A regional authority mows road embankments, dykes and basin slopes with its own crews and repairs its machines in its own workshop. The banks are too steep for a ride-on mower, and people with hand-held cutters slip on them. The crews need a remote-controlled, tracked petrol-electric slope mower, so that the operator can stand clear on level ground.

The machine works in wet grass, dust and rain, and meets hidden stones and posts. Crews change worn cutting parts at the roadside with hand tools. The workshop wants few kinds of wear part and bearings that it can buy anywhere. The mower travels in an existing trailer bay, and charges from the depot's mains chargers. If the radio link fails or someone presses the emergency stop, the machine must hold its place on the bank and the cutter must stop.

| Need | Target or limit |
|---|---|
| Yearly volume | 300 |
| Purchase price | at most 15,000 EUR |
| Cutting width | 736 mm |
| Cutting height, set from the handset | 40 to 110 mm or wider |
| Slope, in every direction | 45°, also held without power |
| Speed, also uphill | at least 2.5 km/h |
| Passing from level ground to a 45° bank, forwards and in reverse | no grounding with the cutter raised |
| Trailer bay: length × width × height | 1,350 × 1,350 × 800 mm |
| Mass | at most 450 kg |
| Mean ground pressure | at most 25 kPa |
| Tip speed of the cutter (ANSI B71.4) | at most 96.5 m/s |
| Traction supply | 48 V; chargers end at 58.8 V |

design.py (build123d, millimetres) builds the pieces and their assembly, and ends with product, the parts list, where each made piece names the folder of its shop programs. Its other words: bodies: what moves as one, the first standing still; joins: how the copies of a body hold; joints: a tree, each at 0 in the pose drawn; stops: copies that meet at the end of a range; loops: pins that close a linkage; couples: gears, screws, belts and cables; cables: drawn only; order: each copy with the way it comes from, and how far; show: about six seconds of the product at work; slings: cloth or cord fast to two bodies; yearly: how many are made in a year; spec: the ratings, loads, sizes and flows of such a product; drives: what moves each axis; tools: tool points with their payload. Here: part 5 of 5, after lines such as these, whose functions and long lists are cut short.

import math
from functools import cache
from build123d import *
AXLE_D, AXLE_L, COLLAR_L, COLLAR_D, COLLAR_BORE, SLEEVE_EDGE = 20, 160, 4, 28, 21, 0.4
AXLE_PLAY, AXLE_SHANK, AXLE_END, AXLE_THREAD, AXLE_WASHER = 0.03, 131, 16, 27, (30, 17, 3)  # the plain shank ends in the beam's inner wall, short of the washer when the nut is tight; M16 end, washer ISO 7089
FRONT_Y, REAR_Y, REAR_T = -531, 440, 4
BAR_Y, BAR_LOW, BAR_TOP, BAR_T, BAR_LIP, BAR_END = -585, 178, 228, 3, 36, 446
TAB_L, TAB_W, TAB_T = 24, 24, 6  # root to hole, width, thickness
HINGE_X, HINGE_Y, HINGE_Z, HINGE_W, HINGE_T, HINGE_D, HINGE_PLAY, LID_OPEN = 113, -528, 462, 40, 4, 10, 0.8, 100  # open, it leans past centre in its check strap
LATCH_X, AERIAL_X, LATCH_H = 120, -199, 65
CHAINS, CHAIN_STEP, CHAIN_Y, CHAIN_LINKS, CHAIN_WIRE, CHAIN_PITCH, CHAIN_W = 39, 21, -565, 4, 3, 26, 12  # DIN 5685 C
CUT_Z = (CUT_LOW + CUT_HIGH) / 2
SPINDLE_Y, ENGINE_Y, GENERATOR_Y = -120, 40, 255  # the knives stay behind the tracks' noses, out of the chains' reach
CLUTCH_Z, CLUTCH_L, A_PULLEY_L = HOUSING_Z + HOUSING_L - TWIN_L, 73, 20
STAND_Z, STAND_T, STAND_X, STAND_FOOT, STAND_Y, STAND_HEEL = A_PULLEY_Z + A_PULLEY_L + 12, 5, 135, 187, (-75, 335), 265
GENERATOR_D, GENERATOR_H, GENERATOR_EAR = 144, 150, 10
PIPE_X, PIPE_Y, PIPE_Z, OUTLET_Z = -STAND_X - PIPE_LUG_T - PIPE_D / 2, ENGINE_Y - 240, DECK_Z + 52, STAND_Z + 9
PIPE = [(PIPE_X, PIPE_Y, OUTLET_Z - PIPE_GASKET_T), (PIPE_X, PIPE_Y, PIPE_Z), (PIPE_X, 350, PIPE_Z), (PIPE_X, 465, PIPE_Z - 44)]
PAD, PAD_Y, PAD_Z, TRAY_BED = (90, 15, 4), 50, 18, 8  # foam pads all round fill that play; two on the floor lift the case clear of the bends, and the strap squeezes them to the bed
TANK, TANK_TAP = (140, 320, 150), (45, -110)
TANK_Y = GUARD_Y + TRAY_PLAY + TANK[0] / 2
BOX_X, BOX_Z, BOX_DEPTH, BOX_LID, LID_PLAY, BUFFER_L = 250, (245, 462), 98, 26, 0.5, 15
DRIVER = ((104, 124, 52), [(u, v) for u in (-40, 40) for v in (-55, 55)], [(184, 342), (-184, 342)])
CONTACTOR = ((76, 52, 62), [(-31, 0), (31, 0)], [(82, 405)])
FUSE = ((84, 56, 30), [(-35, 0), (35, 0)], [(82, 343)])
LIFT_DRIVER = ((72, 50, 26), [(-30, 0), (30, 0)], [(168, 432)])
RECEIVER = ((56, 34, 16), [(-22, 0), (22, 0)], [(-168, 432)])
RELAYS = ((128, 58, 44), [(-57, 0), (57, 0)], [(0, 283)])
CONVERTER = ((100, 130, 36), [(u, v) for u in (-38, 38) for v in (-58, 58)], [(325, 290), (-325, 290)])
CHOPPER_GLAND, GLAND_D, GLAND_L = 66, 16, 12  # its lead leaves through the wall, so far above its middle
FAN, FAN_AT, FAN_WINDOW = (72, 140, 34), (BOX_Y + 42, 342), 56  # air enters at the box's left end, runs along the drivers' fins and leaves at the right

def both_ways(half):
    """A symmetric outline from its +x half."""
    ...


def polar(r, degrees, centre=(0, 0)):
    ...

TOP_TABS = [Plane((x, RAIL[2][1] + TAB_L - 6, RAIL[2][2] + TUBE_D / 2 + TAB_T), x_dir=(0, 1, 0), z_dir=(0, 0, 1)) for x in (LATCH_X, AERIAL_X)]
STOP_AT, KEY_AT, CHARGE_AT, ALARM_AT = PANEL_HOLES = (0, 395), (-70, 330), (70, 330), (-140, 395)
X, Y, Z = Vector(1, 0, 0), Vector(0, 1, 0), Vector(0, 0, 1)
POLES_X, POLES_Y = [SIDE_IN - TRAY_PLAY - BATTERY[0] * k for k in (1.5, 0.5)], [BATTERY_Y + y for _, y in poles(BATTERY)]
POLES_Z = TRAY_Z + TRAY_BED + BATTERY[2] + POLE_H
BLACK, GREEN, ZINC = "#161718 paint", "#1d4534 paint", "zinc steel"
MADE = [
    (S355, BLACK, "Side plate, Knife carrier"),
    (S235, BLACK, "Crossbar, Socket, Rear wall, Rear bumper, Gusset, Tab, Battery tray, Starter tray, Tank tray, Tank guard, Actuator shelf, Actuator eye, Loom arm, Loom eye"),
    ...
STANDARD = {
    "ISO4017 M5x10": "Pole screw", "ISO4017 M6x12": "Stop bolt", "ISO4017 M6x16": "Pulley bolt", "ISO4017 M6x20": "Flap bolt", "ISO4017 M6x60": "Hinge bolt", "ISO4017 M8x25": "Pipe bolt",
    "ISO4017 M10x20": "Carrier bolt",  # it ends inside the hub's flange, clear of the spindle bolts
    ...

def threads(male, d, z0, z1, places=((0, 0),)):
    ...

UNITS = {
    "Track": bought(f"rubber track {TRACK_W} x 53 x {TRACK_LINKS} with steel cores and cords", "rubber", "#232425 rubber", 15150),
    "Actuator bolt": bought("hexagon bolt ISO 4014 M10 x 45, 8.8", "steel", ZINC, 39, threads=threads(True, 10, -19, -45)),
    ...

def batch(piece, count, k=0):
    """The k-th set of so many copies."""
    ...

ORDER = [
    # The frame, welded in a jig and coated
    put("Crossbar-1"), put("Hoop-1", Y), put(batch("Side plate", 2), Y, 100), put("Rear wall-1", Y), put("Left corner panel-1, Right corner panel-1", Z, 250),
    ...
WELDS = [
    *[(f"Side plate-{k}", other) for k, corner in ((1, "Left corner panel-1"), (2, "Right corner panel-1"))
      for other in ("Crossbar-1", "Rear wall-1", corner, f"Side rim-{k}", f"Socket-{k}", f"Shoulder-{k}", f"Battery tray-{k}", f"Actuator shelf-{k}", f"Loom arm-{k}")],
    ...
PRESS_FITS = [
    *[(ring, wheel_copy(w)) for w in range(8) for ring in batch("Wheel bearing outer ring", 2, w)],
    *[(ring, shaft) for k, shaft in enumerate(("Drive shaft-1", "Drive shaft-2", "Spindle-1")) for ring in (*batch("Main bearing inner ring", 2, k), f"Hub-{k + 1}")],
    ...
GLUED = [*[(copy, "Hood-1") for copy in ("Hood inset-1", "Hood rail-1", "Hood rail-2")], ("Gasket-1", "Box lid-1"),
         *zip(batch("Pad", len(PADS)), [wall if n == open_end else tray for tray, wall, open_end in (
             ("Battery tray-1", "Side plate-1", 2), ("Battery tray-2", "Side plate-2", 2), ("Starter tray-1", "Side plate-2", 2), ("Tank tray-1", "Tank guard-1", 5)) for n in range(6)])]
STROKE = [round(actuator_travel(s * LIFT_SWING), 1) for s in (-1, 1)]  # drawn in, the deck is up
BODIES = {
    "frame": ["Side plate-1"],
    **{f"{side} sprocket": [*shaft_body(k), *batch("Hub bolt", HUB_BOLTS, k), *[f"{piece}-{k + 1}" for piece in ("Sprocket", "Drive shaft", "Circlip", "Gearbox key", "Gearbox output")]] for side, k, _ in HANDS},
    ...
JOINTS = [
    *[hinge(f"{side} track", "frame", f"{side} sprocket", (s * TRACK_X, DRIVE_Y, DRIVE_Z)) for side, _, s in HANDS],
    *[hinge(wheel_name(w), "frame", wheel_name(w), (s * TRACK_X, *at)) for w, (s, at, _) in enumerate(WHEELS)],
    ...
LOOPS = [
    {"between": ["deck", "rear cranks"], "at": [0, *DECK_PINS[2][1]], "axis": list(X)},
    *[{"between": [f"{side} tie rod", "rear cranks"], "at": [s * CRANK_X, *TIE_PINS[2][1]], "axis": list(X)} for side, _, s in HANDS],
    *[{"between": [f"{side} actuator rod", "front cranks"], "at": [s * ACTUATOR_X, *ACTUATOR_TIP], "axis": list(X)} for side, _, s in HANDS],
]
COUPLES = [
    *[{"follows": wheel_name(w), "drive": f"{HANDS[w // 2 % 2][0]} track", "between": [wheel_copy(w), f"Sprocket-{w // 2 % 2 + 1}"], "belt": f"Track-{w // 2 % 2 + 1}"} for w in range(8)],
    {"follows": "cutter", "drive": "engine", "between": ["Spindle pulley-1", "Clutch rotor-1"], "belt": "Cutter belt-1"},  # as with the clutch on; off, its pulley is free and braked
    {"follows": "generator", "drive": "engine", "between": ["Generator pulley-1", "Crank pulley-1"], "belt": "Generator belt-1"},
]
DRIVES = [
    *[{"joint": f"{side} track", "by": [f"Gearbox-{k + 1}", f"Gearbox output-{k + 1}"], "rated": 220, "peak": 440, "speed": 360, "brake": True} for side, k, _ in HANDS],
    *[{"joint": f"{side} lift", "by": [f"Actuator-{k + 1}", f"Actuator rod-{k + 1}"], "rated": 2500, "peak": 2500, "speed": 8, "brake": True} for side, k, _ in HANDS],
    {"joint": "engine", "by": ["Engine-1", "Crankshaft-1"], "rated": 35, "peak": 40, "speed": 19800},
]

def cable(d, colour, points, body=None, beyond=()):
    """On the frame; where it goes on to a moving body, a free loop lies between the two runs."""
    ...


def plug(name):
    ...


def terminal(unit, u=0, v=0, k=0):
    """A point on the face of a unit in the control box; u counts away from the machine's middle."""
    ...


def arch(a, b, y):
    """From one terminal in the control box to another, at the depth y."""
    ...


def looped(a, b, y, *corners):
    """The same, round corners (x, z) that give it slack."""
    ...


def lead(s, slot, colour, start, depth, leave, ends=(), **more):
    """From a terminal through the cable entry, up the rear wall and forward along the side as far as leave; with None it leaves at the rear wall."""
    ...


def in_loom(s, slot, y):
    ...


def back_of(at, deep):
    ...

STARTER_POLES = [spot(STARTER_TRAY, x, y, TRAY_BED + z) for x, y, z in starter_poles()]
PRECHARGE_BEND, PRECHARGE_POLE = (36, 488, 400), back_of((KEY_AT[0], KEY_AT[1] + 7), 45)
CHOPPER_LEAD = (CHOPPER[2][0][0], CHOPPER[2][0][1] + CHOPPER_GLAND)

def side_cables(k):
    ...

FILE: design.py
# 48 V: four 12 V 20 Ah batteries in series, charged by the generator (56 V, 45 A) through the regulator, or at the socket (58.8 V, 6 A).
#   A 125 A fuse lies on each end pole, so that a short from the middle link to either lead is fused too.
#   Battery plus > fuse block > contactor > both motor drivers (40 A, 100 A peak; leads 16 mm2) and the box's fans (fused 1 A), which carry off the drivers' 140 W at 11 K.
#   Precharge: the contactor's battery stud > 0.5 A > the key's third pole > 47 ohm > its load stud. With the key off, drivers and fans are cut off from the batteries.
#   The block fuses the regulator (60 A), the socket and the converter (15 A each). Minus runs from the last battery over both drivers to the block's minus bar.
#   The brake chopper hangs on the regulator's terminals, and burns what the motors give back downhill (30 A at 60 V) when the batteries are full. It stays off while they are charged.
#   Each track motor has a phase cable (3 x 6 mm2) and a Hall cable to its driver, and each driver reports its readiness and its speed to the board.
# 12 V: the starter battery (fused 30 A) and the converter (13.8 V, 25 A) meet in the relay box, which fuses every branch:
#   10 A > key switch > control board (5.7 A: lamps, stop rail, 5 V). The key's second pole turns the converter on, so a flat starter battery doesn't strand the machine.
#   15 A > lift relay > lift driver > both actuators (6 A each; the same cable brings back their potentiometers, by which the board keeps them in step).
#   7.5 A > clutch relay > clutch (4.2 A).  7.5 A > start relay > starter solenoid (4 A).  The run relay's break contact earths the magneto's stop wire.
#   The starter has leads of its own; its minus earths the engine. Each of the other 12 V and 5 V cables holds its return too.
# Stop rail, 12 V, 4 A: the emergency stop lies between the board's supply and both brakes, the contactor's coil and the coils of all four relays.
#   When it opens, or the key is off, tracks and lift lose their supply, the springs apply the brakes, the clutch brakes the cutter and the engine stops.
#   The board switches these coils (but for the lift relay's), the lamps and the alarm on the low side, and pulses brakes and contactor down to 12 V.
#   When the radio is lost, a driver isn't ready or a track runs faster than it is told, it switches off what it can of the stop rail.
#   Each duty has a plug series of its own on the board: supply JST VH (10 A), stop Mini-Fit Jr (9 A), brakes Micro-Fit (5 A), contactor Molex SL (3 A), lamps JST XA (3 A).
# 5 V, 1 A, from the board's regulator: controller, tilt sensor, receiver, throttle servo.
# Between its eyes the loom is tied into one bundle; ties and lugs aren't drawn
CABLES = [
    *side_cables(0), *side_cables(1),
    cable(8, "black", both_ways([(POLES_X[1] - 6, POLES_Y[0], POLES_Z), (350, POLES_Y[0], POLES_Z + 4), in_loom(1, 1, -150), in_loom(1, 1, 380)])),  # between the two pairs
    cable(8, "red", arch(terminal(FUSE, -20, 8), terminal(CONTACTOR, -16, 8), 552)),
    cable(8, "black", arch(terminal(DRIVER, 19, 18), terminal(DRIVER, 19, 18, 1), 542)),
    cable(6, "black", arch(terminal(DRIVER, -19, 6), terminal(FUSE, 20, 22), 534)),  # to the minus bar
    cable(3, "red", [*arch(terminal(DRIVER, 38, -18), (BOX_X, 524, FAN_AT[1] - 18), 524)[:2], (BOX_X + 4, 524, FAN_AT[1] - 18)]),  # fans
    cable(6, "orange", [(CHOPPER_LEAD[0], REAR_Y + REAR_T - GLAND_L, CHOPPER_LEAD[1]), (CHOPPER_LEAD[0], 378, CHOPPER_LEAD[1]), (-350, 378, 320), (-350, REAR_Y - CONVERTER[0][2], 320)]),
    lead(-1, 7, "red", terminal(RELAYS, -30, -18), 538, 215, [(-250, STARTER_POLES[0][1] + 6, 480), Vector(STARTER_POLES[0]) + (-2, 4, -5)]),
    cable(5, "red", arch(terminal(RELAYS, 24, 20), terminal(LIFT_DRIVER, -16, -12), 528)),
    cable(4, "red", [(-50, 492, 306), (plug("supply")[0], 492, 306), *arch(plug("supply"), plug("supply"), 492)[2:]]),
    cable(6, "grey", arch(plug("relays"), terminal(RELAYS, 6, 20), 545)),
    cable(4, "black", arch(plug("contactor"), terminal(CONTACTOR, -14, -16), 538)),
    cable(4, "grey", arch(plug("receiver"), terminal(RECEIVER, -6, 6), 494)),
    cable(5, "grey", arch(plug("lift"), terminal(LIFT_DRIVER, 0, 0), 530)),
    # The leads to the box's lid lie in loops, so that it comes off and hangs aside
    cable(6, "red", looped(terminal(FUSE, -22, 22), back_of(CHARGE_AT, 26), 514, (14, 365), (14, 319))),
    cable(6, "red", [terminal(RELAYS, -40, 4), (-40, 545, 287), (-120, 545, 312), (-120, 500, KEY_AT[1]), *arch(back_of(KEY_AT, 45), back_of(KEY_AT, 45), 500)[2:]]),
    cable(4, "orange", [*arch(terminal(CONTACTOR, -16, -4), PRECHARGE_BEND, 538)[:3], *looped(PRECHARGE_BEND, PRECHARGE_POLE, PRECHARGE_BEND[1], (KEY_AT[0], PRECHARGE_BEND[2]))[1:]]),  # precharge, to the key and back
    cable(5, "yellow", looped(plug("stop"), back_of(STOP_AT, 47), 501, (-48, 445), (0, 445))),
    cable(4, "black", looped(plug("alarm"), back_of(ALARM_AT, 30), 520, (10, 452), (ALARM_AT[0], 452))),
    lead(-1, 5, "black", terminal(RECEIVER, 6, -6), 521, None, [(-110, 427, 452), (AERIAL_X, 310, 500), (AERIAL_X, 250.5, 520), (AERIAL_X, 250.5, 606), TOP_TABS[1].origin - Z * (TAB_T + 2)]),
    # To the deck
    lead(1, 7, "black", terminal(RELAYS, 40, 16), 532, 170, [(205, 130, 450)], body="deck",
         beyond=[(186, ENGINE_Y, STAND_Z + 150), (186, ENGINE_Y, STAND_Z + 90), (156, ENGINE_Y, STAND_Z + 90)]),  # solenoid, stop wire and throttle
    lead(1, 5, "black", terminal(RELAYS, 40, -2), 523, 280, [(246, 240, 446), (200, 215, 440)], body="deck",
         beyond=[(172, 135, STAND_Z + 60), (172, 135, CLUTCH_Z + 62), (95, 135, CLUTCH_Z + 62), (*polar(76, 45, (0, ENGINE_Y)), CLUTCH_Z + 62)]),
    cable(9, "orange", [(-275, 414, 292), (-160, 414, 310), (-160, 366, 345), (-160, 366, 425)], "deck",
          [(-165, GENERATOR_Y, STAND_Z + 195), (-165, GENERATOR_Y, STAND_Z + 129), (-GENERATOR_D / 2 - 20, GENERATOR_Y, STAND_Z + 129)]),
    *[cable(8, colour, [pole, Vector(pole) + X * 30], "deck", [(-205, y, STAND_Z + 140), (-205, y, STAND_Z + 92), (end, y, STAND_Z + 92)])  # starter, earth
      for colour, pole, y, end in zip(("red", "black"), STARTER_POLES, (ENGINE_Y + 55, ENGINE_Y), (-165, -118))],
    cable(9, "black", [(-TANK_TAP[1], TANK_Y + TANK_TAP[0], z) for z in (BAR_TOP + TRAY_BED + TANK[2] + 12, 430)] + [(-TANK_TAP[1], -385, 430)],
          "deck", [(150, -270, STAND_Z + 100), (150, ENGINE_Y - 262, STAND_Z + 100)]),  # fuel hose, to the engine's pump
]

product = {
    "name": "Tracked slope mower, 736 mm cut",
    "yearly": 300,
    "pieces": {
        **{name: {"folder": name.lower().replace(" ", "_"), "material": material, "finish": finish} for material, finish, names in MADE for name in names.split(", ")},
        "Axle bolt": {"folder": "axle_bolt", "material": "alloy steel 42CrMo4", "finish": ZINC, "threads": threads(True, AXLE_END, AXLE_THREAD - AXLE_L, -AXLE_L)},
        **{name: {"bought": size, "finish": ZINC} for size, names in STANDARD.items() for name in names.split(", ")},
        **UNITS,
    },
    "bodies": BODIES,
    "joins": [*[[*p, how] for pairs, how in ((WELDS, "weld"), (PRESS_FITS, "press"), (GLUED, "glue")) for p in pairs], *[[chain, "Chain rod-1", "linked"] for chain in batch("Chain", CHAINS)]],
    "joints": JOINTS,
    "stops": [{"joint": "lid", "at": 0, "between": ["Top panel-1", "Tab-7"]}],
    "slings": [["Check strap-1", "frame", "lid"]],
    "loops": LOOPS,
    "couples": COUPLES,
    "drives": DRIVES,
    "tools": [{"on": "Knife carrier-1", "at": [0, SPINDLE_Y, CUT_Z], "payload_kg": 0}],
    "cables": CABLES,
    "order": ORDER,
    "show": [
        {"move": {"latch": 90}, "seconds": 0.3},
        {"move": {"lid": LID_OPEN, "left lift": STROKE[0], "right lift": STROKE[0]}, "seconds": 1},
        {"move": {"left lift": STROKE[1], "right lift": STROKE[1], "engine": -720}, "seconds": 1.2},
        {"move": {"lid": 0, "engine": -1440}, "seconds": 0.8},
        {"move": {"latch": 0, "engine": -1800}, "light": True, "seconds": 0.3},
        {"move": {"left track": 360, "right track": 360, "engine": -3600}, "seconds": 1.8, "steady": True},
        {"move": {"left track": 500, "right track": 220, "left lift": 0, "right lift": 0, "engine": -4680}, "seconds": 1.2},
    ],
    "spec": {"size": [1200, 1210, 690], "grams": 408000, "volts": 48,
             "flows": [{"of": "exhaust gas", "bar": 0.1, "in": [PIPE_X, PIPE_Y, OUTLET_Z + 10], "out": list(Vector(PIPE[3]) + (Vector(PIPE[2]) - Vector(PIPE[3])).normalized() * 5), "bore": 24}]},
}
